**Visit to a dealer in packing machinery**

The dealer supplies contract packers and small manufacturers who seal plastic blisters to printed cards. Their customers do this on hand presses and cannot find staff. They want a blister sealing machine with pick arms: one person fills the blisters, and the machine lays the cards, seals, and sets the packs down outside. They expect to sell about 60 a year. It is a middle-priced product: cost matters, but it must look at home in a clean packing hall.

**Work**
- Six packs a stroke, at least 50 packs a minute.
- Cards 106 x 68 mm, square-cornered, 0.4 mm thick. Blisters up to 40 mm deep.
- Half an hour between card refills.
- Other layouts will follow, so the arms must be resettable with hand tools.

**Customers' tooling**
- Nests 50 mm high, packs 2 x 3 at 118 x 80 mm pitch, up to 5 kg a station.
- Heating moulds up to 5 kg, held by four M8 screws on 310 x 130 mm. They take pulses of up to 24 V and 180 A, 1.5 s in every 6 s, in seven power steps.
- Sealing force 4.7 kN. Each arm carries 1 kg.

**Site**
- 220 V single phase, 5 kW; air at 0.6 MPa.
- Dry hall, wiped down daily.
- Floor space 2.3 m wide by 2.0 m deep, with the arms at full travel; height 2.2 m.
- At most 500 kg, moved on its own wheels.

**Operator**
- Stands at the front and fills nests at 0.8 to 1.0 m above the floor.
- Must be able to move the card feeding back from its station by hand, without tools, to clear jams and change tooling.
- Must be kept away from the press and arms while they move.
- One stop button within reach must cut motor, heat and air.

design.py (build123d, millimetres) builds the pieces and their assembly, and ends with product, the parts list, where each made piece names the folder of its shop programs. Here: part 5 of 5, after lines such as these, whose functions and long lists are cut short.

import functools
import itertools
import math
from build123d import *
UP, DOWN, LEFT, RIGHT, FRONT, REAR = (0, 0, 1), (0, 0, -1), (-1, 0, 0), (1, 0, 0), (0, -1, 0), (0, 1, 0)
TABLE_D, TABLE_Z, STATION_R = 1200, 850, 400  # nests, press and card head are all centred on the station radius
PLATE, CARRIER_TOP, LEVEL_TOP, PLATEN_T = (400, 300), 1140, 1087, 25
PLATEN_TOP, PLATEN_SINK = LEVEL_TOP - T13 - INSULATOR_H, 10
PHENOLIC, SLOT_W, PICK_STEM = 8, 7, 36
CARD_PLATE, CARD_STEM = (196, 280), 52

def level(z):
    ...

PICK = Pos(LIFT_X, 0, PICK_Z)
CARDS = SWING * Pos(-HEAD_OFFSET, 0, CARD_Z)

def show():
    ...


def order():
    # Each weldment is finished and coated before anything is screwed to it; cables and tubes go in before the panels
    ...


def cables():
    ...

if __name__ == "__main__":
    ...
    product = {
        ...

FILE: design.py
        "tools": [
            {"on": "Pick plate-1", "at": (PICK * level(-PICK_STEM)).position, "payload_kg": 1},
            {"on": "Card plate-1", "at": (CARDS * level(-CARD_STEM)).position, "payload_kg": 1},
            {"on": "Platen-1", "at": (0, STATION_R, PLATEN_TOP - PLATEN_T), "payload_kg": 5},
            {"on": "Table disc-1", "at": (0, -STATION_R, TABLE_Z), "payload_kg": 5},
        ],
        # Rails
        #   220 V 1~, 23 A: mains cable 3 x 4 mm2, terminal strip, main switch, breaker C32, two contactors in series
        #   earth: from the terminal strip to lugs on the control plate, the base, the box's door and the transformer; to the motor in its cable
        #   220 V 3~, 2.5 A: inverter, behind the contactors and breaker C10; motor cable 6 x 1 mm2 to the table motor (1.9 A) and its brake
        #   up to 24 V SELV, 180 A for 1.5 s in 6 s (90 A rms): breaker D16, heat monitor, heat relay, tap selector, transformer;
        #   two 35 mm2 leads to the platen's terminals, where the heating mould, which is not fitted, closes the circuit
        #   24 V DC, 2.5 A: power supply, behind breaker C4; PLC, touch screen, safety relay, heat monitor, coils, valves, ejectors, switches and fan
        #   air, 0.6 MPa: air unit, 10 mm tube, dump valve on the manifold; the two ejectors take dry air from ahead of the lubricator,
        #   through a dump valve of their own;
        #   manifold and ejectors each exhaust by a 12 mm tube through a silencer outside the box
        # Loads and inputs
        #   press: 5/2 valve, two 10 mm tubes; its reed switches go to PLC inputs by the press lead
        #   traverse and lift (5/2), ejector 1 and five reed switches: by the corrugated hose and the trunking; lift and cups also by the chain
        #   swing and plunge (5/2): by the feeder hose; ejector 2: by a tube beside it, and a Y to both rows of cups
        #   the feeder's five reed switches and the swing switch: PLC inputs, each by its own socket of the sensor box
        #   lift and plunge run onto their stop bolts; the middle reed switches only report that they stand there
        #   dwell switch and dock switch: PLC inputs, by their own leads; the feeder runs only when docked
        #   start buttons: PLC inputs, by the button lead; touch screen: the PLC's serial port
        #   fan: straight from the power supply by its own lead; it draws air from the side vents over the transformer
        #   stop button: two channels to the safety relay, which drops both contactors (motor and heat) and both dump valves,
        #   and resets only when both mirror contacts have closed
        #   heat monitor (a pulse of over 3 s) and the transformer's cut-out: in series with the stop button
        #   press and arms have no guard of their own: a fence or light curtain must be wired in series with the stop button
        "cables": cables(),
        "order": order(),
        "show": show(),
        # The disc's dowel hole is reamed through disc and hub while they sit on their spigot, and then opened in the disc to a slip fit
        "tolerances": {"together": [["Table hub", "Table disc"]]},
        "carries": [{"on": ["Table disc-1"], "newtons": 200}],
        "spec": {"grams": 395000, "volts": 220, "watts": 5000,
                 "loads": [{"joint": "press", "newtons": 4700}, {"on": "Backing plate-1", "newtons": 4700, "way": DOWN}]},
    }
